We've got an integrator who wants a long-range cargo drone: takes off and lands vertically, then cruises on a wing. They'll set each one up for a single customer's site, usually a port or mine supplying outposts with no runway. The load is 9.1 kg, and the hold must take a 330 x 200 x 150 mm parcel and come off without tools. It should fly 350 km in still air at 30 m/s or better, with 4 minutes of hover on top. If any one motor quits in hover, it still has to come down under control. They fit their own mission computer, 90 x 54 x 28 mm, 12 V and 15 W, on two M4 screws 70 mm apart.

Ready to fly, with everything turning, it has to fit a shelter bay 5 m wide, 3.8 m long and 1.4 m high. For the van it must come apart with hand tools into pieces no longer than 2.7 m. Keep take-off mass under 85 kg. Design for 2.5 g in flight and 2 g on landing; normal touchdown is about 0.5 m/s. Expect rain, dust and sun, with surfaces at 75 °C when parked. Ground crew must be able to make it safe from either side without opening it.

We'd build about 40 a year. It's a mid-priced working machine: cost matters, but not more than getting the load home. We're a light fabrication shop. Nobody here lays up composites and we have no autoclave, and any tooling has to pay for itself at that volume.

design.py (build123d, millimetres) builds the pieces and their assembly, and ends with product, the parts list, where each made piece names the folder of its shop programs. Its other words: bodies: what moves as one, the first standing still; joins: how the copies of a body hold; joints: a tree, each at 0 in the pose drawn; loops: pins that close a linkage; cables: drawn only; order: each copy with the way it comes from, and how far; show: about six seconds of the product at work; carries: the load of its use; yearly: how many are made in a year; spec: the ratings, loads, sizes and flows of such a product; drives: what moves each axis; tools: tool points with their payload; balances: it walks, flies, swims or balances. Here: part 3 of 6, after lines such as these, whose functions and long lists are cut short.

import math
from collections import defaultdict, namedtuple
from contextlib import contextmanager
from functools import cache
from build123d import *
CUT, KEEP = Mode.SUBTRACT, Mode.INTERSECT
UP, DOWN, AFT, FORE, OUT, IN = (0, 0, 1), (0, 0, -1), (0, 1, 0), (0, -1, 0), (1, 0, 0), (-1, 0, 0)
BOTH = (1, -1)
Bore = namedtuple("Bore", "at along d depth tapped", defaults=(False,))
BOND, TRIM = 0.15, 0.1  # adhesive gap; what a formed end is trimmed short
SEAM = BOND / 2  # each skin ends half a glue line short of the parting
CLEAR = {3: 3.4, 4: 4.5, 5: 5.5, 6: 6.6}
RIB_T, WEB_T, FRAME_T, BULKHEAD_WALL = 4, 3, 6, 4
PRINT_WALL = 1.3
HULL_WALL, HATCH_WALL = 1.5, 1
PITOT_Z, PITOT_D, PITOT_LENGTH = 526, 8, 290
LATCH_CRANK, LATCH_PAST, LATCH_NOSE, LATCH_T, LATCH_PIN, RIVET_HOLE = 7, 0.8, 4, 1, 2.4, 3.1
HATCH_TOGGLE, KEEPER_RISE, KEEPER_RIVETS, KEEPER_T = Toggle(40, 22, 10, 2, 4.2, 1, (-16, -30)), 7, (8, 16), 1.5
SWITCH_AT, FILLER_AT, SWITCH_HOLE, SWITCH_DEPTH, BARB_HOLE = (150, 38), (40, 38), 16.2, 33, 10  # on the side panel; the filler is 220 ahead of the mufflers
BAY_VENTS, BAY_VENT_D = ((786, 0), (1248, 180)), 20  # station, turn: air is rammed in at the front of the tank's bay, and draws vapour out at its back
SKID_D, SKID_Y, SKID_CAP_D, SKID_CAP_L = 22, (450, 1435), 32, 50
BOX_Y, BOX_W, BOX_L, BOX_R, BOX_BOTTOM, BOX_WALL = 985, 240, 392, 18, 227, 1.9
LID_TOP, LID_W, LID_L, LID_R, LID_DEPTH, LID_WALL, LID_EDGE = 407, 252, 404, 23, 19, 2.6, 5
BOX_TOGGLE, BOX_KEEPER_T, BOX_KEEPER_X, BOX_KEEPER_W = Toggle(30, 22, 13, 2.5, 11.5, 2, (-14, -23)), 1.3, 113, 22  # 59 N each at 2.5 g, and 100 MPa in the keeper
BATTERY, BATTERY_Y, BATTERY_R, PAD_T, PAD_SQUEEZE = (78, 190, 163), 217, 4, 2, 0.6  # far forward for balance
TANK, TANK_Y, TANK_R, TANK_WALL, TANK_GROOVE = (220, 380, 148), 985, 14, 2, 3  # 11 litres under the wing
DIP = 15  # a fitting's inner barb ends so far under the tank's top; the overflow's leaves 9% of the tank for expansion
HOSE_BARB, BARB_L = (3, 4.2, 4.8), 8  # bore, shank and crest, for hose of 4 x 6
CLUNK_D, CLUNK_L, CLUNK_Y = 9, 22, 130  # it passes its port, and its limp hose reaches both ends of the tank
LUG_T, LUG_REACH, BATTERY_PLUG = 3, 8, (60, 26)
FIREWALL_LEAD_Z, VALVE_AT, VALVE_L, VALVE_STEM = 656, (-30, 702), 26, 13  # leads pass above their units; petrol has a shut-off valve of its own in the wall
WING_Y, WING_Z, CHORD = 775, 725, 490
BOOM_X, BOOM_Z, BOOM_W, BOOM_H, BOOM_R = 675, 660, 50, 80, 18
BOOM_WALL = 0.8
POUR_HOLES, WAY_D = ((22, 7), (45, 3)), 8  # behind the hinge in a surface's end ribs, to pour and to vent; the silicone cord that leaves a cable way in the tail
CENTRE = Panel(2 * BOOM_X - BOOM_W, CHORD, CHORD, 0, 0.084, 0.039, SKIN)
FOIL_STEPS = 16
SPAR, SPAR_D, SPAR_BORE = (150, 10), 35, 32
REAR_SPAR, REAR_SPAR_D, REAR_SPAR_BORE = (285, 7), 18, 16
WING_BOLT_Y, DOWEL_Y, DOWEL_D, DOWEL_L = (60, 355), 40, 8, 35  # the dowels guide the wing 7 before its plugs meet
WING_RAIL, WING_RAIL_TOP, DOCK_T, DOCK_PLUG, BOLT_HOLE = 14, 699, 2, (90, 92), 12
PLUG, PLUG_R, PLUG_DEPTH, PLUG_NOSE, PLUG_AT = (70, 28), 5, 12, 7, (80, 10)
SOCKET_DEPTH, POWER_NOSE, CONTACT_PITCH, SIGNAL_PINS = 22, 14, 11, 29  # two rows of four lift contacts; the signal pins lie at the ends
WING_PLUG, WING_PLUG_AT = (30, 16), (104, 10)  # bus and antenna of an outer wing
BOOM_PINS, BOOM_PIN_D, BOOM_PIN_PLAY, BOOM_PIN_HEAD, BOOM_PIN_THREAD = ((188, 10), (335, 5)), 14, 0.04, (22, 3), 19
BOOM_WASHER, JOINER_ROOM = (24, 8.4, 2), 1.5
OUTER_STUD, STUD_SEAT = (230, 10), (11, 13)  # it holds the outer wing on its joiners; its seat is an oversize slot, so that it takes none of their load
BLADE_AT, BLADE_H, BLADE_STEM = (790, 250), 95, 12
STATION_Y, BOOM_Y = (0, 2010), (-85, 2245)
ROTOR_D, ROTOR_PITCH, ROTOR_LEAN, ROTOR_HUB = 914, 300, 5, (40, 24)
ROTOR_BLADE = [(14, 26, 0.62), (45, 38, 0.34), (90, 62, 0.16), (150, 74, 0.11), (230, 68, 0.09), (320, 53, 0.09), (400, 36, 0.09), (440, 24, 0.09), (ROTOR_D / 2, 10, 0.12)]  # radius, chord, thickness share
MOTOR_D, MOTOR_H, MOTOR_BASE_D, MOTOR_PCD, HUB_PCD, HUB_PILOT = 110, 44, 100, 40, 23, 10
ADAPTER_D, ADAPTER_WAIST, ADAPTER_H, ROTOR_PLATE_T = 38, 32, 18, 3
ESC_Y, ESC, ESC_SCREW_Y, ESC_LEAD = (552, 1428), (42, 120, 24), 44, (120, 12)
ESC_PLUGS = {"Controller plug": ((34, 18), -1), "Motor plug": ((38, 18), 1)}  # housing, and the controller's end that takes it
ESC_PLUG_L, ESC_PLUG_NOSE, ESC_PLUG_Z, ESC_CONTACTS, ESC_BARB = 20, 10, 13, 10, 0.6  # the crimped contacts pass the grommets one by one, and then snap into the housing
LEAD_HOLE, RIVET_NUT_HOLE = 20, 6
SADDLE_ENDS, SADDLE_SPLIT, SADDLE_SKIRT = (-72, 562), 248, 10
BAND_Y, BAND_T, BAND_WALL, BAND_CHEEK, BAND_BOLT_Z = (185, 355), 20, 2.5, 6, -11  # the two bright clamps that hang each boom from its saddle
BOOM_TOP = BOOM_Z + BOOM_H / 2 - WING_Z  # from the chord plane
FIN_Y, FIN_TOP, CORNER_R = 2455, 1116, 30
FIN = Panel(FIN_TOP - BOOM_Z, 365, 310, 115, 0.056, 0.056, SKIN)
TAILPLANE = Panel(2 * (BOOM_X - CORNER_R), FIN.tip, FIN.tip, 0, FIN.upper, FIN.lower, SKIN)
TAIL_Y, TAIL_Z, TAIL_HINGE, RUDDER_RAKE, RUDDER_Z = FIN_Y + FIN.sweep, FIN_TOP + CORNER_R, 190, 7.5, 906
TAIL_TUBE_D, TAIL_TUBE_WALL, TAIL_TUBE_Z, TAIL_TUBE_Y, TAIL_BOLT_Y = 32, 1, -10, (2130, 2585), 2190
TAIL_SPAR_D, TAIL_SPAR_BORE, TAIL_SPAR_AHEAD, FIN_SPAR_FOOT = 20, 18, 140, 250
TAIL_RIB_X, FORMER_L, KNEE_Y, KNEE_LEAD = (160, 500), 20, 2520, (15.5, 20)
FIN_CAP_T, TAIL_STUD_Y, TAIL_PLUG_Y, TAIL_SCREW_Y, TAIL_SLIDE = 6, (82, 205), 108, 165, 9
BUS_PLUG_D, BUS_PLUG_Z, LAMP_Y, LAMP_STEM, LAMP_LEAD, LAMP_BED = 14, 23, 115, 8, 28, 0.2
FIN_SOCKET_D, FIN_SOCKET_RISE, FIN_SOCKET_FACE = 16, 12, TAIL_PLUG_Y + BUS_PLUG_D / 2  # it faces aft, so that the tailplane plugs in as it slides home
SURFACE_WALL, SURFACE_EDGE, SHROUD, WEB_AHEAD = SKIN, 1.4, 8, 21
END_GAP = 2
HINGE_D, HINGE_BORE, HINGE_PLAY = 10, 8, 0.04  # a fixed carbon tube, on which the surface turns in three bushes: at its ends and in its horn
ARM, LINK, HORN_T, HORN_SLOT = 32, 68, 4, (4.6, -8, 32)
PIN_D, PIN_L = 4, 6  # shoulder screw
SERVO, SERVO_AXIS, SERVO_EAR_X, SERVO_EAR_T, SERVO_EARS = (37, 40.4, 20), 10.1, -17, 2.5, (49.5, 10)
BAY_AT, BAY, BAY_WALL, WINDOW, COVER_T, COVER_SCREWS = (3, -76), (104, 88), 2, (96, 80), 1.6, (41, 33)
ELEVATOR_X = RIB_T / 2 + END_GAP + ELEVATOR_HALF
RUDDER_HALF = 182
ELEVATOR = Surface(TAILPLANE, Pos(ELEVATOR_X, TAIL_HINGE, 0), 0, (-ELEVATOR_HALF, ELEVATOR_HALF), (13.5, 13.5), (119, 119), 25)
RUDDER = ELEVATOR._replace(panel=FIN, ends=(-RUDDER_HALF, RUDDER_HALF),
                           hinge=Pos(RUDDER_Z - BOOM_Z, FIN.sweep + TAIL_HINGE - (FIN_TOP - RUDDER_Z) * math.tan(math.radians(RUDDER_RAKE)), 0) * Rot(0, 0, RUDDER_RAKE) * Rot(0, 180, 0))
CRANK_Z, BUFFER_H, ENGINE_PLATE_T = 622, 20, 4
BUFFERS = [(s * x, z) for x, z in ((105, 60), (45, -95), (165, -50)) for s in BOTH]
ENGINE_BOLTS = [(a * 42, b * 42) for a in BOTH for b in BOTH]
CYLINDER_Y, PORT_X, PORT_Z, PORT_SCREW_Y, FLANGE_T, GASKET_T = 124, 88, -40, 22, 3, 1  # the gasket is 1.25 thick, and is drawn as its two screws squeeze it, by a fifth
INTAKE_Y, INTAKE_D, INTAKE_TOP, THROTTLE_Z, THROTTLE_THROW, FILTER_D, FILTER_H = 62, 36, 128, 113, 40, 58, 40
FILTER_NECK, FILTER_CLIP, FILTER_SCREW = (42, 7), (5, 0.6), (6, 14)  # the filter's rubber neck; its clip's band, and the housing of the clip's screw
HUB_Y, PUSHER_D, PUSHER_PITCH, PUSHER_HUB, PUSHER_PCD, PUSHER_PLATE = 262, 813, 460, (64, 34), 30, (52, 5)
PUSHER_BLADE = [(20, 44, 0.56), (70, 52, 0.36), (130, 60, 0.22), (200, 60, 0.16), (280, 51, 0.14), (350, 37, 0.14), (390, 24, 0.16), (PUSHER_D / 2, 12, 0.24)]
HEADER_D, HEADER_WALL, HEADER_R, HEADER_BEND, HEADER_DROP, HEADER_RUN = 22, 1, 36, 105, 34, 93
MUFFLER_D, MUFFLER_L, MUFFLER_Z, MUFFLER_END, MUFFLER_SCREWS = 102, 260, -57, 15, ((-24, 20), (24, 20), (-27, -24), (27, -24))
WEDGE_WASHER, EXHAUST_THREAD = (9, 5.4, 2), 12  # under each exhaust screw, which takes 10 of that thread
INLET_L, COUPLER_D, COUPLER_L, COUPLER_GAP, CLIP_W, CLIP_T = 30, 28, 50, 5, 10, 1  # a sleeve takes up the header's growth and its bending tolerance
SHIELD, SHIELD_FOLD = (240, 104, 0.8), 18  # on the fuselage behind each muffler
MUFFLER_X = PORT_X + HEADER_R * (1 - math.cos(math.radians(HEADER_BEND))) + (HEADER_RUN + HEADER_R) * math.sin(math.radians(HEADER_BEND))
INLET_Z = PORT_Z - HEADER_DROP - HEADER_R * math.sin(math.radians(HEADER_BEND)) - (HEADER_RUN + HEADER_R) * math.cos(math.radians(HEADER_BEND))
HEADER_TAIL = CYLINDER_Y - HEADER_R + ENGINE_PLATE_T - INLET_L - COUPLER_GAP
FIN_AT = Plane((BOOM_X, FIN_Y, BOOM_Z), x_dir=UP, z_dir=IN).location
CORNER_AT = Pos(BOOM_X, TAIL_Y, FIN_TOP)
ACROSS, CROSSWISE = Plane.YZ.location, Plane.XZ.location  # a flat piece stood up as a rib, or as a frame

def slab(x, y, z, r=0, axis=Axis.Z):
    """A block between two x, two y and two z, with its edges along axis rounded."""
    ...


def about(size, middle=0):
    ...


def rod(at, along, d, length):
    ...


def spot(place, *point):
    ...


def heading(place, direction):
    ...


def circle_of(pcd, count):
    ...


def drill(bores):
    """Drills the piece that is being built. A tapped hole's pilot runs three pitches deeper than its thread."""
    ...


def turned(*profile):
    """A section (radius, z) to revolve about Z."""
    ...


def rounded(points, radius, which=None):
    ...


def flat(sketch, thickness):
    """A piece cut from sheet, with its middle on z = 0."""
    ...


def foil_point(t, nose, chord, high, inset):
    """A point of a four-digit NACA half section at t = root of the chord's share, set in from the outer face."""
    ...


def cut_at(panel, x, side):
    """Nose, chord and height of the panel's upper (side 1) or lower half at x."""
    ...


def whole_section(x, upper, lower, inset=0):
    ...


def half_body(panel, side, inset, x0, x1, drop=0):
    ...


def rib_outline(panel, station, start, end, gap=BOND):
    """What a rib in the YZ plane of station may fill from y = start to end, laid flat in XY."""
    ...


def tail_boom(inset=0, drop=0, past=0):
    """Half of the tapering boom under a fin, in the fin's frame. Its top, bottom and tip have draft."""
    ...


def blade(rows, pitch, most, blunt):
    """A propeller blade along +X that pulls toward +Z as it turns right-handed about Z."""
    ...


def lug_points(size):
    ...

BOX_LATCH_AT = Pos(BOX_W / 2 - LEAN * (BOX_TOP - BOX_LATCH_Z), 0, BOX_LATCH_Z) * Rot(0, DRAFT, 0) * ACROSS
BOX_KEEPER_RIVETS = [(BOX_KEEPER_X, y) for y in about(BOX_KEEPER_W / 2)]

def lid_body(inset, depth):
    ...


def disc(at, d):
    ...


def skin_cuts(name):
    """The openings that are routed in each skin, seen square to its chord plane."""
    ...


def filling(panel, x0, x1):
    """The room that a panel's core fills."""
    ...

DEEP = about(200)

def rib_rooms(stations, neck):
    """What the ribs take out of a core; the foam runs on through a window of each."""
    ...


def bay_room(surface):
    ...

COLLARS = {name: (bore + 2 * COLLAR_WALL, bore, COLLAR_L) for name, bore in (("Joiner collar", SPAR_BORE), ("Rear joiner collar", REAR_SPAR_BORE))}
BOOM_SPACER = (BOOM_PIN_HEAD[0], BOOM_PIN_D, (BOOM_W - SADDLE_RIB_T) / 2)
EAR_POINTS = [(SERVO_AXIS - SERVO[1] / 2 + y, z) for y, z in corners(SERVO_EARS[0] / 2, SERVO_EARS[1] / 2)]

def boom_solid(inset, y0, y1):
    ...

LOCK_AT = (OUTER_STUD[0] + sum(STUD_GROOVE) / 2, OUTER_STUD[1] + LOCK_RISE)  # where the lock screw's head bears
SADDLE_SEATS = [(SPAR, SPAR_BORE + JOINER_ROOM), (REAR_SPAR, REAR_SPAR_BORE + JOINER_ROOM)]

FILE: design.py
@cache
def saddle_body():
    """The fairing that carries the wing's section across the boom and runs out onto it at both ends."""
    def outline(less):
        crown = [foil_point(k / FOIL_STEPS, *cut_at(CENTRE, 0, 1), less) for k in range(3, FOIL_STEPS + 1)]
        front, rear, low = SADDLE_ENDS[0] + 6 * less, SADDLE_ENDS[1] - 6 * less, BOOM_TOP - SADDLE_SKIRT - less
        with BuildSketch(Plane.YZ) as side:
            with BuildLine():
                top = Spline(crown)
                Spline((front, BOOM_TOP + 1.3 - less / 2), crown[0], tangents=((1, 0.1), top % 0))
                Spline(crown[-1], (rear, BOOM_TOP + 1.3 - less / 2), tangents=(top % 1, (1, -0.1)))
                Polyline((rear, BOOM_TOP + 1.3 - less / 2), (rear, low), (front, low), (front, BOOM_TOP + 1.3 - less / 2))
            make_face()
        return side.sketch
    half = BOOM_W / 2 - 0.2
    with BuildPart() as saddle:
        extrude(outline(0), amount=half, both=True)
        extrude(outline(1.5), amount=half - PRINT_WALL, both=True, mode=CUT)
        for s, at, size in ((-1, PLUG_AT, PLUG), (1, WING_PLUG_AT, WING_PLUG)):
            add(slab((s * (half - 5), s * (half - 1)), about(size[0] + 6, at[0]), about(size[1] + 6, at[1])))
            add(slab((0, s * BOOM_W), about(size[0] + 0.2, at[0]), about(size[1] + 0.2, at[1]), PLUG_R + 0.1, Axis.X), mode=CUT)
        add(Pos(0, 0, BOOM_Z - WING_Z) * boom_solid(-0.1, -99, 2 * CHORD), mode=CUT)
        add([Pos(0, 0, BOOM_Z - WING_Z) * boom_solid(-BAND_WALL - 0.4, *about(BAND_T + 0.8, y)) for y in BAND_Y], mode=CUT)
        drill([*[Bore((0, *at), IN, d + 1, BOOM_W) for at, d in (*zip((SPAR, REAR_SPAR), (d for d, _, _ in COLLARS.values())), *[(at, BOOM_SPACER[0]) for at in BOOM_PINS])],
               *[Bore((0, *at), OUT, d + 1, BOOM_W) for at, d in (*SADDLE_SEATS, (OUTER_STUD, STUD_SEAT[1]), *[(at, BOOM_WASHER[0]) for at in BOOM_PINS])],
               Bore((0, LOCK_AT[0], LOCK_AT[1] - 2), UP, 9.5, 30)])
    return saddle.part


def make_saddle_fairing(end):  # in two lengths for the powder bed
    with BuildPart() as fairing:
        add(saddle_body())
        split(bisect_by=Plane((0, SADDLE_SPLIT + end * 0.05, 0), z_dir=(0, end, 0)))
    return fairing.part


# ================================================================ tail
def make_tail_socket():
    """It is bonded into the boom's end, and takes the fin's tube and the bus socket."""
    start, end = TAIL_TUBE_Y[0] - TAIL_BOLT_Y, BOOM_Y[1] - TAIL_BOLT_Y
    with BuildPart() as socket:
        add([boom_solid(BOOM_WALL + BOND, *span) for span in ((start - 2, start + 8), (end - PLUG_DEPTH, end))])
        add([boom_solid(BOOM_WALL + BOND + 1.6, *span) for span in ((start + 0.5, start + 9), (end - PLUG_DEPTH - 1, end - 2.5))], mode=CUT)
        add(rod((0, end, BUS_PLUG_Z), FORE, BUS_PLUG_D + 4, PLUG_DEPTH))
        add(rod((0, start, TAIL_TUBE_Z), AFT, TAIL_TUBE_D + 5, end - start))
        add(rod((BOOM_W / 2 - BOOM_WALL - 0.05, 0, TAIL_TUBE_Z), IN, 16, BOOM_W - 2 * BOOM_WALL - 0.1))
        drill([Bore((0, start, TAIL_TUBE_Z), AFT, TAIL_TUBE_D + 0.3, 200), Bore((0, start - 3, TAIL_TUBE_Z), AFT, TAIL_TUBE_D - 6, 5),
               Bore((0, start - 3, BUS_PLUG_Z), AFT, BUS_PLUG_D + 0.2, 200), Bore((BOOM_W / 2, 0, TAIL_TUBE_Z), IN, CLEAR[5], BOOM_W)])
    return socket.part


TAIL_TUBE_BORES = [Bore((TAIL_TUBE_D / 2, 0, TAIL_BOLT_Y - TAIL_TUBE_Y[0]), IN, 5.1, TAIL_TUBE_D)]


def make_tail_tube():
    with BuildPart() as tube:
        add(make_tube(TAIL_TUBE_D, TAIL_TUBE_D - 2 * TAIL_TUBE_WALL, TAIL_TUBE_Y[1] - TAIL_TUBE_Y[0]))
        drill(TAIL_TUBE_BORES)
    return tube.part


def make_fin_skin(routed=True):
    """One side of a fin, in one with its length of boom."""
    with BuildPart() as skin:
        add(tail_boom().fuse(half_body(FIN, 1, 0, 0, FIN.span)))
        add(tail_boom(FIN.wall, 1, 3).fuse(half_body(FIN, 1, FIN.wall, 1, FIN.span + 3, drop=1)), mode=CUT)
        add(slab((-BOOM_H, FIN.span - BOND), (BOOM_Y[1] + TRIM - FIN_Y, 2 * FIN.root), (SEAM, BOOM_W)), mode=KEEP)
        if routed:
            extrude(skin_cuts("fin"), amount=60, both=True, mode=CUT)
    return skin.part


def tail_former(y0, y1):
    half = tail_boom(FIN.wall + BOND) & slab(about(200), (y0 - FIN_Y, y1 - FIN_Y), (-1, 99))
    return half.fuse(half.mirror(Plane.XY))


def make_tail_former():
    y = BOOM_Y[1] - FIN_Y
    with BuildPart() as former:
        add(tail_former(BOOM_Y[1] + 0.05, BOOM_Y[1] + PLUG_DEPTH))
        add(slab(about(BOOM_H - 6), (y + 2.5, y + PLUG_DEPTH + 1), about(BOOM_W - 6), BOOM_R - 3, Axis.Y), mode=CUT)
        add([rod((TAIL_TUBE_Z, y + 2, 0), AFT, TAIL_TUBE_D + 5, FORMER_L), rod((BUS_PLUG_Z, y + 2, 0), AFT, BUS_PLUG_D + 4, PLUG_DEPTH - 2)])
        drill([Bore((z, y - 1, 0), AFT, d + 0.2, 40) for z, d in ((TAIL_TUBE_Z, TAIL_TUBE_D), (BUS_PLUG_Z, BUS_PLUG_D))])
    return former.part


FIN_SPAR_AT = RUDDER.hinge * Pos(FIN_SPAR_FOOT, -TAIL_SPAR_AHEAD, 0) * Rot(0, -90, 0)  # its foot, with z up along it
FIN_SPAR_L = (FIN.span - FIN_SPAR_AT.position.X) / math.cos(math.radians(RUDDER_RAKE)) - 2

def make_fin_knee():
    """It joins the fin's spar to the tail tube."""
    start = (TAIL_TUBE_Z, KNEE_Y - FIN_Y, 0)
    with BuildPart() as knee:
        add(tail_former(KNEE_Y + 2, KNEE_Y + 6))
        add(rod(start, AFT, TAIL_TUBE_D + 5, TAIL_TUBE_Y[1] - KNEE_Y + 2))
        add(FIN_SPAR_AT * rod((0, 0, -14), UP, TAIL_SPAR_D + 5, 56))
        drill([Bore(start, AFT, TAIL_TUBE_D + 0.2, TAIL_TUBE_Y[1] - KNEE_Y), Bore(start, AFT, 20, 99),
               Bore(FIN_SPAR_AT.position, heading(FIN_SPAR_AT, UP), TAIL_SPAR_D + 0.2, 60), *[Bore((KNEE_LEAD[1], KNEE_Y - FIN_Y, s * KNEE_LEAD[0]), AFT, 8, 9) for s in BOTH]])
    return knee.part


FIN_RIB_X = RUDDER_HALF + END_GAP + RIB_T / 2


def make_fin_rib(lower):
    """The ribs that carry the rudder's hinge rod; the lower one reaches the spar."""
    with BuildSketch() as rib:
        add(rib_outline(FIN, RUDDER.hinge * Pos(FIN_RIB_X if lower else -FIN_RIB_X, 0, 0), -215 if lower else -36, 104))
        Circle(HINGE_D / 2 + 0.05, mode=CUT)
        if lower:
            with Locations((-TAIL_SPAR_AHEAD, 0)):
                Circle(TAIL_SPAR_D / 2 + 0.1, mode=CUT)
            with Locations((-80, 0)):
                SlotOverall(86, 18, mode=CUT)
    return flat(rib.sketch, RIB_T)


FIN_CAP_AT = Pos(FIN.span - FIN_CAP_T / 2, FIN.sweep, 0)
FIN_CAP_WINDOWS = ((139, 38, 20), (185, 26, 14))  # station, length, width
FIN_CAP_TAPS = [*[Bore((y, 0, FIN_CAP_T / 2), DOWN, 3, FIN_CAP_T, True) for y in TAIL_STUD_Y], Bore((TAIL_SCREW_Y, 0, FIN_CAP_T / 2), DOWN, 4, FIN_CAP_T, True)]
FIN_CAP_SPAR = Bore(spot((FIN_CAP_AT * ACROSS).inverse() * FIN_SPAR_AT, 0, 0, FIN_SPAR_L + 4), heading((FIN_CAP_AT * ACROSS).inverse() * FIN_SPAR_AT, DOWN), TAIL_SPAR_D + 0.25, 14)


def fin_cap_sketch():
    with BuildSketch() as cap:
        add(rib_outline(FIN, FIN_CAP_AT, 24, TAIL_STUD_Y[1] + 17, 0.25))
        for y, length, width in FIN_CAP_WINDOWS:
            with Locations((y, 0)):
                RectangleRounded(length, width, 4, mode=CUT)
        with Locations((TAIL_PLUG_Y, 0)):
            Circle(BUS_PLUG_D / 2 + 0.1, mode=CUT)
    return cap.sketch


def make_fin_cap():
    with BuildPart() as cap:
        extrude(fin_cap_sketch(), amount=FIN_CAP_T / 2, both=True)
        drill([*FIN_CAP_TAPS, FIN_CAP_SPAR])
    return cap.part


def cord_way(*points):
    """What a waxed silicone cord leaves in a poured core: pulled, it grows thin and comes out round its bends."""
    points = [Vector(p) for p in points]
    return [rod(a - (b - a).normalized() * 2, b - a, WAY_D - 0.2 * (k % 2), (b - a).length + 4) for k, (a, b) in enumerate(zip(points, points[1:]))]


FIN_LANE = BAY_AT[1] - BAY[1] / 2 - 5  # between the spar and the servo's bay
FIN_WAY = [(FIN_RIB_X - 22, -100, 0), (BAY[0], FIN_LANE, 0), (-BAY[0], FIN_LANE, 0)]  # of the tailplane's bus, from the rudder's hinge
FIN_WAY_TOP = [spot(CORNER_AT, 0, TAIL_PLUG_Y, -PLUG_DEPTH - down) for down in (30, 0)]
LAMP_WAY = [(TAIL_RIB_X[1] + 30, TAIL_HINGE - LAMP_LEAD, 0), (TAIL_RIB_X[0] - 30, TAIL_HINGE - LAMP_LEAD, 0)]


def make_fin_core():
    """Ahead of the rudder, from the lower rib up to the cap, through whose windows it is poured."""
    with BuildPart() as core:
        add(filling(FIN, BOOM_H / 2, FIN.span - FIN_CAP_T - 8))
        add(RUDDER.hinge * slab((-FIN.span, FIN_RIB_X - RIB_T / 2), (-FIN.root, -WEB_AHEAD), DEEP), mode=KEEP)
        add([bay_room(RUDDER), FIN_SPAR_AT * rod((0, 0, 0), UP, TAIL_SPAR_D + 2 * SEAM, 2 * FIN.span)], mode=CUT)
        add(RUDDER.hinge * slab(about(RIB_T, -FIN_RIB_X), (-37, 0), DEEP), mode=CUT)  # the upper rib
        to_cap = [*(spot(RUDDER.hinge, *p) for p in ((FIN_RIB_X, FIN_WAY[0][1], 0), *FIN_WAY)), *(spot(FIN_AT.inverse(), *p) for p in FIN_WAY_TOP)]
        for way in (*cord_way(*to_cap), RUDDER.hinge * slab((BAY[0] / 2, FIN_RIB_X), about(WAY_D, BAY_AT[1]), about(14))):  # a silicone strip leaves the way to the bay
            add(way, mode=CUT)
    return core.part


def make_tailplane_core():
    """One half, ahead of the elevator. It is poured through the ribs' slots, round a flat mandrel from the end to the servo's bay and a cord to the lamp."""
    end = TAILPLANE.span / 2 - RIB_T
    with BuildPart() as core:
        add(filling(TAILPLANE, RIB_T / 2, end))
        add([slab((0, 2 * end), (TAIL_HINGE - WEB_AHEAD, 2 * TAILPLANE.root), DEEP), bay_room(ELEVATOR), *rib_rooms(TAIL_RIB_X, ((78, 98), about(10)))], mode=CUT)
        add(slab((ELEVATOR_X, end), (104, 141), about(14)), mode=CUT)
        drill([Bore((0, TAIL_HINGE - TAIL_SPAR_AHEAD, 0), OUT, TAIL_SPAR_D + 2 * SEAM, end), Bore((0, LAMP_Y, -30), UP, LAMP_STEM + 1, 60)])
        for way in cord_way((end - 26, 135, 2), *LAMP_WAY, (30, LAMP_Y, 12), (0, LAMP_Y, 12)):
            add(way, mode=CUT)
    return core.part


def make_tail_rib(kind):
    """A plain rib ends at the web; the end ribs and the middle one also carry the elevators' hinge rod."""
    with BuildSketch() as rib:
        add(rib_outline(TAILPLANE, Pos(), 3, {"plain": TAIL_HINGE - WEB_AHEAD, "middle": TAIL_HINGE + 12, "end": TAILPLANE.root - 14}[kind]))
        with Locations((TAIL_HINGE - TAIL_SPAR_AHEAD, 0)):
            Circle(TAIL_SPAR_D / 2 + 0.1, mode=CUT)
        if kind == "middle":
            with Locations((LAMP_Y, 16), (LAMP_Y, -16)):
                Rectangle(LAMP_STEM + 6, 16, mode=CUT)
        else:
            with Locations((108, 0)):
                SlotOverall(76, 16, mode=CUT)
            with Locations((TAIL_HINGE - LAMP_LEAD, 0)):
                Circle(WAY_D / 2, mode=CUT)
        if kind != "plain":
            with Locations((TAIL_HINGE, 0)):
                Circle(HINGE_D / 2 + 0.05, mode=CUT)
    return flat(rib.sketch, RIB_T)


def make_tail_corner():
    """The blend from fin to tailplane. Its keyholes slide onto the fin's two studs, its plug into the fin's socket, and one screw locks it."""
    def bend(inset, nose, chord):
        cut = (nose, chord, cut_at(TAILPLANE, 0, 1)[2])
        return Solid.revolve(Rot(0, 90, 0) * Face(whole_section(0, cut, cut, inset)), -90, Axis((-CORNER_R, 0, 0), AFT))
    floor, spar = PIN_L - 0.4, (-CORNER_R, TAIL_HINGE - TAIL_SPAR_AHEAD, CORNER_R)
    with BuildPart() as corner:
        add(bend(0, 0, TAILPLANE.root))
        room = bend(1.6, 0, TAILPLANE.root) & slab((2 - CORNER_R, 99), (6, 265), (1.6, 99))
        sole = slab(about(2 * CORNER_R), (spar[1], TAIL_STUD_Y[1] + 10), (0, floor))
        wall = slab(about(2 * CORNER_R), about(8, spar[1]), (0, 2 * CORNER_R)) - rod((-5, 0, 16), AFT, 10, 99)  # behind the spar's plug
        boss = rod((0, FIN_SOCKET_FACE, FIN_SOCKET_RISE), AFT, BUS_PLUG_D + 5, PLUG_DEPTH)
        add(room - [sole, wall, boss, rod((0, TAIL_SCREW_Y, 0), UP, 12, 60)], mode=CUT)
        add(rod(spar, IN, TAIL_SPAR_BORE - 0.3, 30))
        with BuildSketch():
            for y in TAIL_STUD_Y:
                with Locations((0, y - TAIL_SLIDE / 2)):
                    SlotCenterToCenter(TAIL_SLIDE, PIN_D + 0.5, rotation=90)
                with Locations((0, y - TAIL_SLIDE)):
                    Circle(3.9)
        extrude(amount=floor + 1, mode=CUT)
        add(slab(about(FIN_SOCKET_D + 1), (FIN_SOCKET_FACE - BUS_PLUG_D - TAIL_SLIDE - 1, FIN_SOCKET_FACE + 0.3), (0, FIN_SOCKET_RISE + 10)), mode=CUT)
        add(slab((-CORNER_R - 1, 4 - CORNER_R), (80, 150), about(14, CORNER_R), 5, Axis.X), mode=CUT)
        drill([Bore((0, TAIL_SCREW_Y, 0), UP, CLEAR[4], 12), Bore((0, TAIL_SCREW_Y, 10), UP, 8.4, 50), Bore((0, FIN_SOCKET_FACE, FIN_SOCKET_RISE), AFT, BUS_PLUG_D + 0.2, PLUG_DEPTH + 1)])
    return corner.part


# ================================================================ engine module
THROTTLE_AT = Plane((0, -SERVO_EAR_X, THROTTLE_Z), x_dir=AFT, z_dir=UP).location
THROTTLE_EARS = [Bore((LINK - y, THROTTLE_Z + z, ENGINE_PLATE_T / 2), DOWN, 3, ENGINE_PLATE_T, True) for y, z in EAR_POINTS]


def engine_plate_sketch():
    side = [(62, -112), (150, -92), (MUFFLER_X - 20, INLET_Z - 26), (MUFFLER_X + 37, INLET_Z - 26), (MUFFLER_X + 38, MUFFLER_Z + 12), (MUFFLER_X + 30, MUFFLER_Z + 36), (165, -8), (122, 70)]
    with BuildSketch() as plate:
        Polygon(*side, (118, THROTTLE_Z + 17), (40, THROTTLE_Z + 17), (28, 62), (-80, 76), *[(-x, z) for x, z in side[::-1]], align=None)
        fillet(plate.vertices(), 10)
        Circle(36, mode=CUT)
        for s in BOTH:
            add([Face(rounded([(s * x, z) for x, z in window], 6)) for window in (((62, -78), (144, -66), (146, -12), (112, 42), (62, 42)), ((186, -74), (MUFFLER_X - 40, -82), (MUFFLER_X - 42, -36), (186, -29)))], mode=CUT)
            with Locations((s * MUFFLER_X, INLET_Z)):
                Circle(HEADER_D / 2 + 3, mode=CUT)
            with Locations([(s * MUFFLER_X + x, MUFFLER_Z + z) for x, z in MUFFLER_SCREWS]):
                Circle(CLEAR[5] / 2, mode=CUT)
        with Locations((0, -76)):
            RectangleRounded(52, 44, 10, mode=CUT)
        with Locations(BUFFERS + ENGINE_BOLTS):
            Circle(CLEAR[6] / 2, mode=CUT)
        with Locations((LINK + SERVO[1] / 2 - SERVO_AXIS, THROTTLE_Z)):
            Rectangle(SERVO[1] + 0.6, SERVO[2] + 0.6, mode=CUT)
    return plate.sketch


def make_engine_plate():
    with BuildPart() as plate:
        extrude(engine_plate_sketch(), amount=ENGINE_PLATE_T / 2, both=True)
        drill(THROTTLE_EARS)
    return plate.part


def make_header():
    """From the port under the right cylinder down, outward and forward into the muffler."""
    bend = math.radians(HEADER_BEND)
    run = Vector(math.sin(bend), 0, -math.cos(bend))
    a = Vector(0, 0, -HEADER_DROP)
    b = a + Vector(1 - math.cos(bend), 0, -math.sin(bend)) * HEADER_R
    c = b + run * HEADER_RUN
    d = c + (run + Vector(FORE)) * HEADER_R
    with BuildPart() as header:
        with BuildLine() as centre:
            Line((0, 0, 0), a)
            TangentArc(a, b, tangent=DOWN)
            Line(b, c)
            TangentArc(c, d, tangent=run)
            Line(d, d + Vector(FORE) * HEADER_TAIL)
        with BuildSketch():
            Circle(HEADER_D / 2)
            Circle(HEADER_D / 2 - HEADER_WALL, mode=CUT)
        sweep(path=centre.line)
    return header.part


def make_port_plate(bore, thickness):
    """The header's flange, and its gasket."""
    with BuildSketch() as flange:
        SlotCenterToCenter(2 * PORT_SCREW_Y, 16, rotation=90)
        Circle(HEADER_D / 2 + 7)
        Circle(bore / 2, mode=CUT)
        with Locations((0, PORT_SCREW_Y), (0, -PORT_SCREW_Y)):
            Circle(CLEAR[5] / 2, mode=CUT)
    return flat(flange.sketch, thickness)


def make_header_flange():
    return make_port_plate(HEADER_D + 0.2, FLANGE_T)


def propeller(one, hub, pcd, count, screw):
    """Two blades on a hub whose middle is the origin."""
    with BuildPart() as prop:
        Cylinder(hub[0] / 2, hub[1])
        add([one, Rot(0, 0, 180) * one])
        Hole(HUB_PILOT / 2 + 0.05)
        with Locations(circle_of(pcd, count)):
            Hole(CLEAR[screw] / 2)
    return prop.part


def pusher_blade():
    return blade(PUSHER_BLADE, PUSHER_PITCH, 25, 0.7)


def make_pusher():
    return propeller(pusher_blade(), PUSHER_HUB, PUSHER_PCD, 6, 5)


# ================================================================ bought parts
def make_lift_rotor():
    return propeller(blade(ROTOR_BLADE, ROTOR_PITCH, 19, 0.35), ROTOR_HUB, HUB_PCD, 4, 4)


def make_tube(d, bore, length):
    with BuildPart() as tube:
        with BuildSketch():
            Circle(d / 2)
            Circle(bore / 2, mode=CUT)
        extrude(amount=length)
    return tube.part


def make_turned(*profile):
    with BuildPart() as part:
        revolve(turned(*profile), Axis.Z)
    return part.part


MOTOR_TAPS = [Bore((x, y, 0), UP, 4, 8) for x, y in circle_of(MOTOR_PCD, 4)]
BELL_TAPS = [Bore((x, y, MOTOR_H), DOWN, 4, 11.5) for x, y in circle_of(HUB_PCD, 4)]


def make_motor_stator():
    with BuildPart() as stator:
        revolve(turned((0, 0), (MOTOR_BASE_D / 2, 0), (MOTOR_BASE_D / 2, 4), (26, 6), (26, 10), (18, 10), (18, 30), (7.55, 30), (7.55, 8), (0, 8)), Axis.Z)
        with BuildSketch(Plane.XY.offset(12)):  # 24 wound teeth
            Circle(32)
            with PolarLocations(40, 24):
                Rectangle(19, 6.5)
            Circle(17, mode=CUT)
        extrude(amount=17)
        drill(MOTOR_TAPS)
    return stator.part


def make_motor_bell():
    """The end bell with its shaft, which runs in the stator's two bearings and pilots the rotor."""
    r, top = MOTOR_D / 2, MOTOR_H + ADAPTER_H + ROTOR_HUB[1] + ROTOR_PLATE_T - 1
    with BuildPart() as bell:
        revolve(turned((0, 9), (7.5, 9), (7.5, 30.1), (17, 30.1), (17, MOTOR_H - 6), (r - 6, MOTOR_H - 7), (r - 6, MOTOR_H - 10), (r, MOTOR_H - 10), (r, MOTOR_H - 5), (r - 6, MOTOR_H),
                       (HUB_PILOT / 2, MOTOR_H), (HUB_PILOT / 2, top - 0.6), (HUB_PILOT / 2 - 0.6, top), (0, top)), Axis.Z)
        with BuildSketch(Plane.XY.offset(MOTOR_H)):
            with PolarLocations(35, 8):
                SlotOverall(22, 17)
        extrude(amount=-9, mode=CUT)
        drill(BELL_TAPS)
    return bell.part


def esc_socket(end):
    return Plane((0, end * ESC[1] / 2, ESC_PLUG_Z), x_dir=(end, 0, 0), z_dir=(0, -end, 0)).location


def make_controller():
    """Two screws pass through it; a notch over each socket takes the plug's latch."""
    top = ESC[2] - ESC_PLUG_Z
    with BuildPart() as case:
        add(slab(about(ESC[0]), about(ESC[1]), (0, ESC[2]), 3))
        add([slab(about(3, x), about(2 * ESC_SCREW_Y - 14), (ESC[2] - 7, ESC[2] + 1)) for x in range(-15, 16, 6)], mode=CUT)  # fins
        drill([Bore((0, s * ESC_SCREW_Y, 0), UP, d, depth) for s in BOTH for d, depth in ((CLEAR[4], ESC[2]), (9.6, 1))])
        for size, end in ESC_PLUGS.values():
            extrude(esc_socket(end) * keyed(size, 0.05), amount=ESC_PLUG_NOSE + 0.5, dir=(0, -end, 0), mode=CUT)
            add(esc_socket(end) * slab(about(11), (top - ESC_BARB - 0.2, top), (2.9, 7)), mode=CUT)
    return case.part


def make_controller_plug(size):
    """Its 5.5 mm contacts stand in a row; the latch on its back is lifted to pull it."""
    under = ESC[2] - ESC_PLUG_Z + 0.05
    with BuildPart() as plug:
        add(make_connector(size, ESC_PLUG_L, ESC_PLUG_NOSE, True))
        with BuildSketch(Plane.YZ):
            Polygon((size[1] / 2, -18), (under + 1.4, -18), (under + 1.4, 8), (under + 0.6, 8), (under - ESC_BARB, 4), (under - ESC_BARB, 3), (under, 3), (under, -14), (size[1] / 2, -14), align=None)
        extrude(amount=5, both=True)
    return plug.part


def make_unit(size):
    """A boxed unit with a lug at each end. Its ribbed lid covers the terminals."""
    w, length, h = size
    with BuildPart() as unit:
        add(slab(about(w), about(length), (0, h), min(w, length) / 2 - 1 if w == length else 4))
        add(slab(about(14), about(length + 2 * LUG_REACH + 12), (0, LUG_T), 4))
        add([slab(about(2, k * w / 7), about(length - 12), (h - 2, h + 1)) for k in range(-2, 3)], mode=CUT)
        drill([Bore((x, y, 0), UP, CLEAR[4], LUG_T) for x, y in lug_points(size)])
    return unit.part


def make_block(size, r):
    with BuildPart() as block:
        Box(*size, align=(Align.CENTER, Align.CENTER, Align.MIN))
        fillet(block.edges(), r)
    return block.part


def make_connector(size, depth, nose, plug, play=0.2):
    """The mating face is z = 0, and the plug's keyed nose enters the socket."""
    with BuildPart() as connector:
        add(slab(about(size[0]), about(size[1]), (-depth, 0), PLUG_R))
        extrude(keyed(size, 0 if plug else play), amount=nose if plug else -nose - 0.5, mode=Mode.ADD if plug else CUT)
    return connector.part


def keyed(size, play):
    """A plug's nose, narrower along one side."""
    x, y = size[0] / 2 - 2 + play, size[1] / 2 - 3 + play
    return Face(Wire.make_polygon([(-x, -y), (x, -y), (x - 2, y), (2 - x, y)]))


def make_fin_socket():
    """A right-angle socket: its stem is bonded into the fin's cap."""
    with BuildPart() as socket:
        add([rod((0, 0, 0), DOWN, BUS_PLUG_D, PLUG_DEPTH), slab(about(FIN_SOCKET_D), about(BUS_PLUG_D), (0, FIN_SOCKET_RISE)), rod((0, -BUS_PLUG_D / 2, FIN_SOCKET_RISE), AFT, FIN_SOCKET_D, BUS_PLUG_D)])
        drill([Bore((0, BUS_PLUG_D / 2, FIN_SOCKET_RISE), FORE, 10.2, PLUG_NOSE + 0.5)])
    return socket.part


def make_bolt_cap():
    r = BOLT_HOLE / 2
    return make_turned((0, -3), (r - 0.8, -3), (r + 0.5, -0.9), (r - 0.05, -0.9), (r - 0.05, 0), (r + 1.75, 0), (r + 1.5, 0.6), (0, 1))


BATTERY_PLUG_AT = Pos(0, BATTERY[1] / 2, BATTERY[2] - 68) * Rot(90, 0, 0)


def make_battery():
    with BuildPart() as pack:
        add(make_block(BATTERY, BATTERY_R))
        extrude(BATTERY_PLUG_AT * keyed(BATTERY_PLUG, -0.02), amount=POWER_NOSE + 0.5, dir=FORE, mode=CUT)  # its socket
    return pack.part


def latch_pins(toggle):
    """Where lever, bail and safety catch turn: along the latch, and over its back."""
    return (0, toggle.high + LATCH_PAST), (-LATCH_CRANK, toggle.high), (-toggle.tail - 3, toggle.high - 0.8)


def latch_top(toggle):
    return toggle.high + LATCH_PAST + LATCH_NOSE


def make_latch_base(toggle):
    """A plate with two pairs of ears, for the lever and the safety catch."""
    (pivot, _, catch), wide = latch_pins(toggle), toggle.wide - 2 * LATCH_T - 0.3
    with BuildPart() as base:
        for (y, z), r in ((pivot, 2.6), (catch, 2)):
            with BuildSketch(Plane.YZ):
                Polygon((y - r - 1, 0), (y + r, 0), (y + r, z), (y - r, z), align=None)
                add(disc((y, z), 2 * r))
            extrude(amount=wide / 2, both=True)
        add(slab(about(wide - 2 * LATCH_T), about(4 * toggle.tail), (0, 2 * latch_top(toggle))), mode=CUT)
        add(slab(about(wide), (catch[0] - 3, 2.6), (0, toggle.base)))
        add([rod((-toggle.wide / 2 - 0.3, *pivot), OUT, LATCH_PIN, toggle.wide + 0.6), rod((-wide / 2, *catch), OUT, 1.5, wide)])
        drill([Bore((0, y, 0), UP, RIVET_HOLE, toggle.base) for y in toggle.rivets])
    return base.part


def make_latch_lever(toggle):
    """A channel; the rivets are set through the holes in its back."""
    (pivot, crank, _), top = latch_pins(toggle), latch_top(toggle)
    with BuildPart() as lever:
        with BuildSketch(Plane.YZ):
            Polygon((0, top), (-toggle.tail, top), (-toggle.tail, top - 3), (crank[0] - 3, crank[1] - 3), (0, pivot[1] - LATCH_NOSE), align=None)
            add(disc(pivot, 2 * LATCH_NOSE))
            add([disc(pivot, LATCH_PIN + 0.1), disc(crank, toggle.wire + 0.1)], mode=CUT)
        extrude(amount=toggle.wide / 2, both=True)
        add([slab(about(toggle.wide - 2 * LATCH_T), y, (0, z)) for y, z in (((-toggle.tail, 0), top - LATCH_T), ((-2, LATCH_NOSE), top))], mode=CUT)
        drill([Bore((0, y, top), DOWN, 6.6, LATCH_T) for y in toggle.rivets])
    return lever.part


def make_latch_bail(toggle):
    """A loop of wire whose ends turn in through the lever's sides."""
    x, back, inner = toggle.wide / 2 + 0.5 + toggle.wire / 2, -LATCH_CRANK - toggle.wire / 2 - 0.2, toggle.wide / 2 - LATCH_T
    with BuildPart() as bail:
        with BuildLine():
            FilletPolyline(*[(u, y, toggle.high) for u, y in ((-x, back), (-x, toggle.reach), (x, toggle.reach), (x, back))], radius=toggle.wire)
        with BuildSketch(Plane((-x, back, toggle.high), z_dir=AFT)):
            Circle(toggle.wire / 2)
        sweep()
        add([rod((s * inner, -LATCH_CRANK, toggle.high), (s, 0, 0), toggle.wire - 0.05, x - inner) for s in BOTH])
    return bail.part


def make_latch_catch(toggle):
    """The closing lever pushes it back by its slope; its spring then sets the barb 1.5 over the lever's tail."""
    (y, z), top, tail = latch_pins(toggle)[2], latch_top(toggle) + 0.1, -toggle.tail
    with BuildPart() as catch:
        with BuildSketch(Plane.YZ):
            Polygon((y - 1.7, z), (y + 1.7, z), (tail - 0.2, top), (tail + 1.5, top), (tail + 1.5, top + 0.4), (y + 0.5, top + 3.5), (y - 1.7, top + 3.5), align=None)
            add(disc((y, z), 3.4))
            add(disc((y, z), 1.6), mode=CUT)
        extrude(amount=toggle.wide / 2 - 2 * LATCH_T - 0.3, both=True)
    return catch.part


def make_keeper():
    """The bail bears on its hook at y = 0, under a lip."""
    wire, lip = HATCH_TOGGLE.wire, HATCH_TOGGLE.high + HATCH_TOGGLE.wire / 2 + 0.5
    with BuildPart() as keeper:
        add(slab(about(9), (-KEEPER_T, KEEPER_RIVETS[1] + 4), (0, KEEPER_T), 1))
        with BuildSketch(Plane.YZ):
            Polygon((-KEEPER_T, 0), (0, 0), (0, lip - 0.5), (0.5, lip), (wire, lip), (wire, lip + 1), (-0.5, lip + KEEPER_T), (-KEEPER_T, lip), align=None)
        extrude(amount=3, both=True)
        drill([Bore((0, y, 0), UP, RIVET_HOLE, KEEPER_T) for y in KEEPER_RIVETS])
    return keeper.part


def make_box_keeper():
    """It wraps the lid's edge, so that the load bears on the lid and not on the rivets; the bail lies behind a lip."""
    bar = spot(Pos(0, 0, -LID_TOP) * BOX_LATCH_AT, 0, BOX_TOGGLE.reach, BOX_TOGGLE.high)
    seat, lip, wall = bar.Z - BOX_TOGGLE.wire / 2, bar.X + BOX_TOGGLE.wire / 2 + 0.2, LID_W / 2
    clear = Pos(0.3, 0, 0)  # of the formed lid's side
    with BuildPart() as keeper:
        add(clear * lid_body(-BOX_KEEPER_T, LID_DEPTH) & slab((BOX_KEEPER_X - 4.5, LID_W), about(BOX_KEEPER_W), (2 - LID_DEPTH, BOX_KEEPER_T)))
        with BuildSketch(Plane.XZ):
            Polygon((wall, seat - 7), (lip + 1.5, seat - 1.5), (lip + 1.5, seat + 3), (lip, seat + 3), (lip, seat), (wall, seat), align=None)
        extrude(amount=4, both=True)
        add(clear * lid_body(0, LID_DEPTH), mode=CUT)
        drill([Bore((*at, 0), UP, RIVET_HOLE, BOX_KEEPER_T) for at in BOX_KEEPER_RIVETS])
    return keeper.part


def make_blade_antenna():
    def section(z, nose, chord, high):
        return Pos(0, 0, z) * Rot(0, -90, 0) * Face(whole_section(0, (nose, chord, high), (nose, chord, high)))
    with BuildPart() as antenna:
        loft([section(3, -70, 145, 8), section(BLADE_H, -25, 85, 5)], ruled=True)
        with BuildSketch():
            Ellipse(24, 92)
        extrude(amount=5)
        add(rod((0, 0, 0), DOWN, BLADE_STEM, 10))
    return antenna.part


def make_servo_case():
    length = about(SERVO[1], SERVO_AXIS - SERVO[1] / 2)
    with BuildPart() as case:
        add(slab((-7 - SERVO[0], -7), length, about(SERVO[2]), 1.5, Axis.X))
        add(slab((SERVO_EAR_X, SERVO_EAR_X + SERVO_EAR_T), (length[0] - 7.5, length[1] + 7.5), about(SERVO[2] - 2), 2, Axis.X))
        add(rod((-7, 0, 0), OUT, 13, 1.6))
        drill([Bore((-5, 0, 0), IN, 6, 8), *[Bore((SERVO_EAR_X, y, z), OUT, 3.2, SERVO_EAR_T) for y, z in EAR_POINTS]])
    return case.part


ARM_TAP = [Bore((HORN_T / 2, 0, -ARM), IN, 3, HORN_T)]


def make_arm(shaft):
    """A servo's output with its arm, or the throttle's spindle with its lever; shaft: from x, to x."""
    with BuildPart() as arm:
        with BuildSketch(Plane.YZ):
            with Locations((0, -ARM / 2)):
                SlotCenterToCenter(ARM, 8, rotation=90)
            Circle(6)
        extrude(amount=HORN_T / 2, both=True)
        add(rod((shaft[0], 0, 0), OUT, 5.9, shaft[1] - shaft[0]))
        add(rod((0, 0, 0), (sum(shaft), 0, 0), 11, 5.3))
        drill(ARM_TAP)
    return arm.part


def make_pushrod():
    with BuildPart() as pushrod:
        for s in BOTH:
            add([rod((0.1 - PIN_L / 2, s * LINK / 2, 0), OUT, 8.5, PIN_L - 0.2), rod((0, s * (LINK / 2 - 3), 0), (0, -s, 0), 5, 13)])
        add(rod((0, 12 - LINK / 2, 0), AFT, 3, LINK - 24))
        drill([Bore((-PIN_L, s * LINK / 2, 0), OUT, PIN_D + 0.06, 2 * PIN_L) for s in BOTH])
    return pushrod.part


ENGINE_TAPS = [*[Bore((x, 0, z), AFT, 6, 13) for x, z in ENGINE_BOLTS], *[Bore((s * PORT_X, CYLINDER_Y + e * PORT_SCREW_Y, PORT_Z + GASKET_T), UP, 5, EXHAUST_THREAD) for s in BOTH for e in BOTH]]
CRANK_TAPS = [Bore((x, y, 0), DOWN, 5, 14) for x, y in circle_of(PUSHER_PCD, 6)]


def make_engine():
    with BuildPart() as engine:
        add(slab(about(106), (0, 14), about(106), 12, Axis.Y))
        add(Rot(-90, 0, 0) * Solid.revolve(turned((0, 14), (62, 14), (65, 18), (65, 44), (58, 50), (36, 52), (42, 80), (42, 168), (26, 190), (22, HUB_Y - 27), (0, HUB_Y - 27)), 360, Axis.Z))  # starter-generator, crankcase
        for s in BOTH:
            y = CYLINDER_Y + 8 * s
            add(rod((s * 30, y, 0), (s, 0, 0), 56, 108))
            add([slab(about(2, s * x), about(88, y), about(74), 16, Axis.X) for x in range(58, 140, 8)])  # cooling fins
            add([slab((s * 136, s * 150), about(2, y + d), about(56)) for d in (-24, -16, 16, 24)])
            add([rod((s * 136, y, 0), (s, 0, 0), 20, 36), rod((s * 162, y, 0), FORE, 14, 30)])  # shielded plug cap
            add(slab(about(34, s * PORT_X), about(62, CYLINDER_Y), (PORT_Z + GASKET_T, -15), 6))
        add([rod((0, INTAKE_Y, 20), UP, INTAKE_D - 12, 56), rod((0, INTAKE_Y, 70), UP, INTAKE_D, INTAKE_TOP - 70), rod((0, INTAKE_Y, THROTTLE_Z), FORE, 14, INTAKE_Y + SERVO_EAR_X - 5.4)])
        add(rod((0, INTAKE_Y, 88), AFT, 14, 44))  # injector
        drill([*ENGINE_TAPS, Bore((0, HUB_Y, 0), FORE, 20.1, 90), Bore((0, 0, THROTTLE_Z), AFT, 6, INTAKE_Y + 14), Bore((0, INTAKE_Y, INTAKE_TOP), DOWN, INTAKE_D - 8, 40),
               *[Bore((s * PORT_X, CYLINDER_Y, PORT_Z), UP, HEADER_D - 2, 16) for s in BOTH]])
    return engine.part


def make_crankshaft():
    pilot = PUSHER_HUB[1] + PUSHER_PLATE[1] - 1
    with BuildPart() as crank:
        revolve(turned((0, -85), (10, -85), (10, -26.8), (20, -26.8), (29, -16), (29, 0), (HUB_PILOT / 2, 0), (HUB_PILOT / 2, pilot - 1), (HUB_PILOT / 2 - 1, pilot), (0, pilot)), Axis.Z)
        drill(CRANK_TAPS)
    return crank.part


def make_air_filter():
    neck, grip = FILTER_NECK
    with BuildPart() as foam:
        with Locations((0, 0, grip)):
            Cylinder(FILTER_D / 2, FILTER_H, align=(Align.CENTER, Align.CENTER, Align.MIN))
        fillet(foam.edges().sort_by(Axis.Z)[-1], FILTER_D / 2 - 5)
        Cylinder(neck / 2, grip, align=(Align.CENTER, Align.CENTER, Align.MIN))
        drill([Bore((0, 0, 0), UP, INTAKE_D - 1.2, grip), Bore((0, 0, 0), UP, INTAKE_D - 8, grip + 24)])  # the neck is stretched on
    return foam.part


def make_filter_clip():
    r, (width, t), (d, length) = FILTER_NECK[0] / 2, FILTER_CLIP, FILTER_SCREW
    with BuildPart() as clip:
        Cylinder(r + t, width)
        add(rod((-length / 2, r + d / 2, 0), OUT, d, length))
        Cylinder(r - 0.025, width, mode=CUT)
    return clip.part


OUTLET_ROOT, OUTLET_WAY, OUTLET_L = (22, -42, -22), Vector(0.58, 0.36, -0.73), 112
MUFFLER_TAPS = [Bore((x, 0, z), FORE, 5, EXHAUST_THREAD) for x, z in MUFFLER_SCREWS]


def make_muffler():
    def can(less):
        body = rod((0, -MUFFLER_END * bool(less), 0), FORE, MUFFLER_D - 2 * less, MUFFLER_L - less - MUFFLER_END * bool(less))
        return body.fillet(38 - less, [body.edges().sort_by(Axis.Y)[0]])
    inlet = (0, INLET_L, INLET_Z - MUFFLER_Z)
    with BuildPart() as muffler:
        add([can(0), rod(OUTLET_ROOT, OUTLET_WAY, 17, OUTLET_L), rod(inlet, FORE, HEADER_D, INLET_L)])
        add(can(1), mode=CUT)
        drill([Bore(OUTLET_ROOT, OUTLET_WAY, 15, OUTLET_L + 1), Bore(inlet, FORE, HEADER_D - 2, INLET_L + MUFFLER_END + 1), *MUFFLER_TAPS])
    return muffler.part


HEADS = {"ISO4762": {3: (5.5, 3, 2.5), 4: (7, 4, 3), 5: (8.5, 5, 4), 6: (10, 6, 5), 8: (13, 8, 6)}, "ISO7380": {3: (5.7, 1.65, 2), 4: (7.6, 2.2, 2.5), 5: (9.5, 2.75, 3), 6: (10.5, 3.3, 4)}}  # across, high, key


def make_screw(standard, d, length):
    across, high, key = HEADS[standard][d]
    crown = [(across / 2, 0.9 * high), (0.45 * across, high)] if standard == "ISO4762" else [(across / 2, 0.15 * high), (0.43 * across, 0.55 * high), (0.62 * key, high)]
    with BuildPart() as screw:
        revolve(turned((0, -length), (0.38 * d, -length), (d / 2, 0.12 * d - length), (d / 2, 0), (across / 2, 0), *crown, (0, high)), Axis.Z)
        with BuildSketch(Plane.XY.offset(high)):
            RegularPolygon(key / 2, 6, major_radius=False)
        extrude(amount=-0.55 * high, mode=CUT)
    return screw.part


def make_socketed(key, depth, *profile):
    """A turned body with a hexagon socket in its top."""
    with BuildPart() as screw:
        revolve(turned(*profile), Axis.Z)
        with BuildSketch(Plane.XY.offset(profile[-1][1])):
            RegularPolygon(key / 2, 6, major_radius=False)
        extrude(amount=-depth, mode=CUT)
    return screw.part


def make_nut(d, flats, body, high):
    with BuildPart() as nut:
        with BuildSketch():
            RegularPolygon(flats / 2, 6, major_radius=False)
        extrude(amount=body)
        Cylinder(0.46 * flats, high, align=(Align.CENTER, Align.CENTER, Align.MIN))
        Hole(d / 2)
    return nut.part


def make_push_switch():
    with BuildPart() as switch:
        revolve(turned((0, -26), (7, -26), (7, -15), (8, -15), (8, 0), (9, 0), (9, 1), (8, 2), (6, 2), (6, 2.3), (0, 2.3)), Axis.Z)
        add([slab(about(0.5, x), about(2.8), (-SWITCH_DEPTH, -26)) for x in (-4, 0, 4)])
    return switch.part


def make_magnet_ring():
    return make_turned((MOTOR_D / 2 - 4.5, 6), (MOTOR_D / 2, 6), (MOTOR_D / 2, MOTOR_H - 10), (MOTOR_D / 2 - 4.5, MOTOR_H - 10))


def make_buffer():
    return make_turned((0, -18), (2.4, -18), (3, -17.4), (3, 0), (12.5, 0), (12.5, 2), (11.5, BUFFER_H / 2), (12.5, BUFFER_H - 2), (12.5, BUFFER_H), (3, BUFFER_H), (3, BUFFER_H - 6), (0, BUFFER_H - 6))


def make_shoulder_screw():
    return make_socketed(2, 1.5, (0, -7), (1.5, -7), (1.5, -1.5), (1.1, -1.5), (1.1, 0), (PIN_D / 2, 0), (PIN_D / 2, PIN_L), (3.5, PIN_L), (3.5, PIN_L + 3), (0, PIN_L + 3))


def make_tapping_screw():
    with BuildPart() as screw:
        revolve(turned((0, -9.5), (0.3, -9.5), (1.45, -7.2), (1.45, 0), (2.75, 0), (2.75, 1.4), (1.8, 2.4), (0, 2.4)), Axis.Z)
        add([slab(about(a), about(b), (1.1, 3)) for a, b in ((2.8, 0.6), (0.6, 2.8))], mode=CUT)
    return screw.part

def make_pitot():
    r = PITOT_D / 2
    return make_turned((0, -22), (r, -22), (r, 0), (7, 0), (6, 14), (r, 20), (r, PITOT_LENGTH - 50), (3, PITOT_LENGTH - 46), (3, PITOT_LENGTH - 5), (1, PITOT_LENGTH), (1, PITOT_LENGTH - 20), (0, PITOT_LENGTH - 20))


def make_tail_lamp():
    with BuildPart() as lamp:
        Cylinder(11, 10, align=(Align.CENTER, Align.CENTER, Align.MIN))
        fillet(lamp.edges().sort_by(Axis.Z)[-1], 8)
        add(rod((0, 0, 0), DOWN, LAMP_STEM, 6))
    return lamp.part


def make_round_connector(plug):
    face = [(5, 0), (5, PLUG_NOSE - 0.5), (4.5, PLUG_NOSE), (0, PLUG_NOSE)] if plug else [(5.1, 0), (5.1, -PLUG_NOSE - 0.5), (0, -PLUG_NOSE - 0.5)]
    return make_turned((0, -PLUG_DEPTH), (BUS_PLUG_D / 2, -PLUG_DEPTH), (BUS_PLUG_D / 2, 0), *face)


def barb(root, way):
    """The section of a hose barb, from its root to the bore at its tip."""
    bore, shank, crest = (d / 2 for d in HOSE_BARB)
    return [(r, root + way * z) for r, z in ((shank, 0), (shank, BARB_L / 2), (crest, BARB_L / 2), (bore + 0.4, BARB_L), (bore, BARB_L))]


TANK_STEM = [(3.2, -7), (4, -5), (3.5, -5), (3.5, 1.5), (7, 1.5), (7, 4)]  # it snaps through its bush


def make_fuel_fitting():
    """The pick-up's hose goes through port and bush with its clunk, and onto the inner barb, before the stem is pushed home."""
    return make_turned(*barb(BARB_L - DIP, -1)[::-1], *TANK_STEM, *barb(TANK_STEM[-1][1], 1))


def make_vent_valve():
    return make_turned((HOSE_BARB[0] / 2, TANK_STEM[0][1]), *TANK_STEM, *barb(TANK_STEM[-1][1], 1))


def make_level_sender():
    foot = TANK_WALL + 3 - TANK[2]
    return make_turned((0, foot), (3, foot), (3, TANK_STEM[0][1]), *TANK_STEM[:4], (11, 1.5), (11, 9), (10, 10), (0, 10))


def make_clunk():
    """A weight with a round nose, which draws through cross holes there."""
    with BuildPart() as clunk:
        revolve(turned((0, 0), (CLUNK_D / 2, 0), (CLUNK_D / 2, CLUNK_L), *barb(CLUNK_L, 1), (HOSE_BARB[0] / 2, 2), (0, 2)), Axis.Z)
        Sphere(CLUNK_D / 2, arc_size2=0, align=(Align.CENTER, Align.CENTER, Align.MAX))
        drill([Bore((-CLUNK_D, 0, 4), OUT, 2.5, 2 * CLUNK_D)])
    return clunk.part


def make_fuel_valve():
    """Its coil is on the tank's side, and its threaded stem goes through the firewall."""
    r = BARB_HOLE / 2
    return make_turned(*barb(-VALVE_STEM, -1)[::-1], (r, -VALVE_STEM), (r, 0), (9, 0), (9, VALVE_L), *barb(VALVE_L, 1))


def make_bay_vent():
    """A clamshell over a hole, open toward -Y."""
    r, mouth = BAY_VENT_D / 2 + 3, -BAY_VENT_D

    def hood(radius):
        body = rod((0, mouth, 0), AFT, 2 * radius, radius - mouth)
        return body.fillet(radius - 1, [body.edges().sort_by(Axis.Y)[-1]]) & slab(about(2 * r + 2), (mouth, r + 1), (0, r + 1))
    with BuildPart() as vent:
        add([slab(about(2 * r + 8), (mouth, r + 4), (0, 1), 3), hood(r)])
        add(hood(r - 1), mode=CUT)
    return vent.part


def make_fuel_coupling():
    return make_turned(*barb(-8, -1)[::-1], (BARB_HOLE / 2, -8), (BARB_HOLE / 2, 0), (7.5, 0), (7.5, 1), (6.5, 2), (3, 2), (3, 0), (0, 0), (0, -2), (1.5, -2))


def make_fuel_bush():
    """Squeezed between the wall and the fitting's stem."""
    r = BARB_HOLE / 2
    return make_turned((3.35, -5), (r - 0.3, -5), (r + 0.2, -4), (r + 0.2, 0), (r + 3, 0), (r + 3, 1.5), (3.35, 1.5))


def make_grommet(groove):
    r = LEAD_HOLE / 2
    return make_turned((r - 1.5, -groove - 1.4), (r - 0.4, -groove - 1.4), (r + 0.8, -groove), (r, -groove), (r, 0), (r + 1.5, 0), (r + 1.5, 1.2), (r - 1.5, 1.2))


def make_end_cap():
    """It keeps tray and strap off the end of a pack; the leads leave by its window."""
    w, _, h = BATTERY
    with BuildPart() as cap:
        add(slab(about(w + 2 * PAD_T), about(h + 2 * PAD_T), (-28, PAD_T), BATTERY_R + PAD_T))
        fillet(cap.faces().sort_by(Axis.Z)[-1].edges(), PAD_T)
        add([slab(about(w), about(h), (-28, 0), BATTERY_R), slab(about(w - 2 * BATTERY_R), about(h - 26), (0, PAD_T), BATTERY_R)], mode=CUT)
    return cap.part


def make_heat_shield():
    """It is folded round the fuselage's end onto the firewall."""
    length, width, thick = SHIELD
    with BuildPart() as shield:
        with BuildSketch(Plane.XZ):
            Polygon((-length, 0), (0, 0), (0, -SHIELD_FOLD), (thick, -SHIELD_FOLD), (thick, thick), (-length, thick), align=None)
        extrude(amount=width / 2, both=True)
    return shield.part


def make_skid_cap():
    r, bore = SKID_CAP_D / 2, SKID_D / 2 - 0.04  # pushed on warm and drawn as it sits; its free bore of 21.7 keeps it tight in the sun
    return make_turned((bore, 12 - SKID_CAP_L), (r - 2, 12 - SKID_CAP_L), (r, 16 - SKID_CAP_L), (r, 4), (r - 2.5, 9), (r - 7, 12), (0, 12), (0, 0), (bore, 0))


def make_dowel():
    r = DOWEL_D / 2
    return make_turned((0, 0), (r - 0.8, 0), (r, 0.8), (r, DOWEL_L - 0.8), (r - 0.8, DOWEL_L), (0, DOWEL_L))


def make_rivet_nut():
    return make_turned((2, -10), (2.98, -10), (2.98, 0), (4.5, 0), (4.5, 1), (2.35, 1), (2.35, -5.5), (2, -5.5))


# ---------------------------------------------------------------- catalogue units
BLIND_RIVET_D = 3  # body diameter
BLIND_RIVET_GRIPS = {"Rivet": HATCH_TOGGLE.base + HULL_WALL, "Box rivet": BOX_TOGGLE.base + BOX_WALL}  # a latch's base or keeper, and the wall behind it
BLIND_RIVET_HEAD = 6.3  # head diameter
BLIND_RIVET_RIM = 0.45  # thickness of the head's rim, over the sheet
BLIND_RIVET_CROWN = 1.3  # height of the head over the sheet
BLIND_RIVET_SINK = 0.0  # depth of the 120 degree countersink, 0 for a dome head
BLIND_RIVET_BULB = 4.3  # diameter of the set blind end
BLIND_RIVET_MANDREL = 2  # mandrel diameter


def make_blind_rivet_body(grip):
    bore, back = BLIND_RIVET_MANDREL / 2, -grip
    with BuildPart() as body:
        with BuildSketch(Plane.XZ):
            with BuildLine():
                Polyline((BLIND_RIVET_HEAD / 2, BLIND_RIVET_RIM), (BLIND_RIVET_HEAD / 2, 0), (BLIND_RIVET_D / 2, -BLIND_RIVET_SINK), (BLIND_RIVET_D / 2, back))
                Spline((BLIND_RIVET_D / 2, back), (BLIND_RIVET_BULB / 2, back - 0.4 * BLIND_RIVET_D), (0.54 * BLIND_RIVET_D, back - BLIND_RIVET_D), tangents=((1, 0), (-0.2, -1)))  # swollen by the mandrel
                Polyline((0.54 * BLIND_RIVET_D, back - BLIND_RIVET_D), (bore, back - BLIND_RIVET_D), (bore, BLIND_RIVET_CROWN))
                ThreePointArc((bore, BLIND_RIVET_CROWN), (0.32 * BLIND_RIVET_HEAD, BLIND_RIVET_RIM + 0.72 * (BLIND_RIVET_CROWN - BLIND_RIVET_RIM)), (BLIND_RIVET_HEAD / 2, BLIND_RIVET_RIM))
            make_face()
        revolve(axis=Axis.Z)
    return body.part
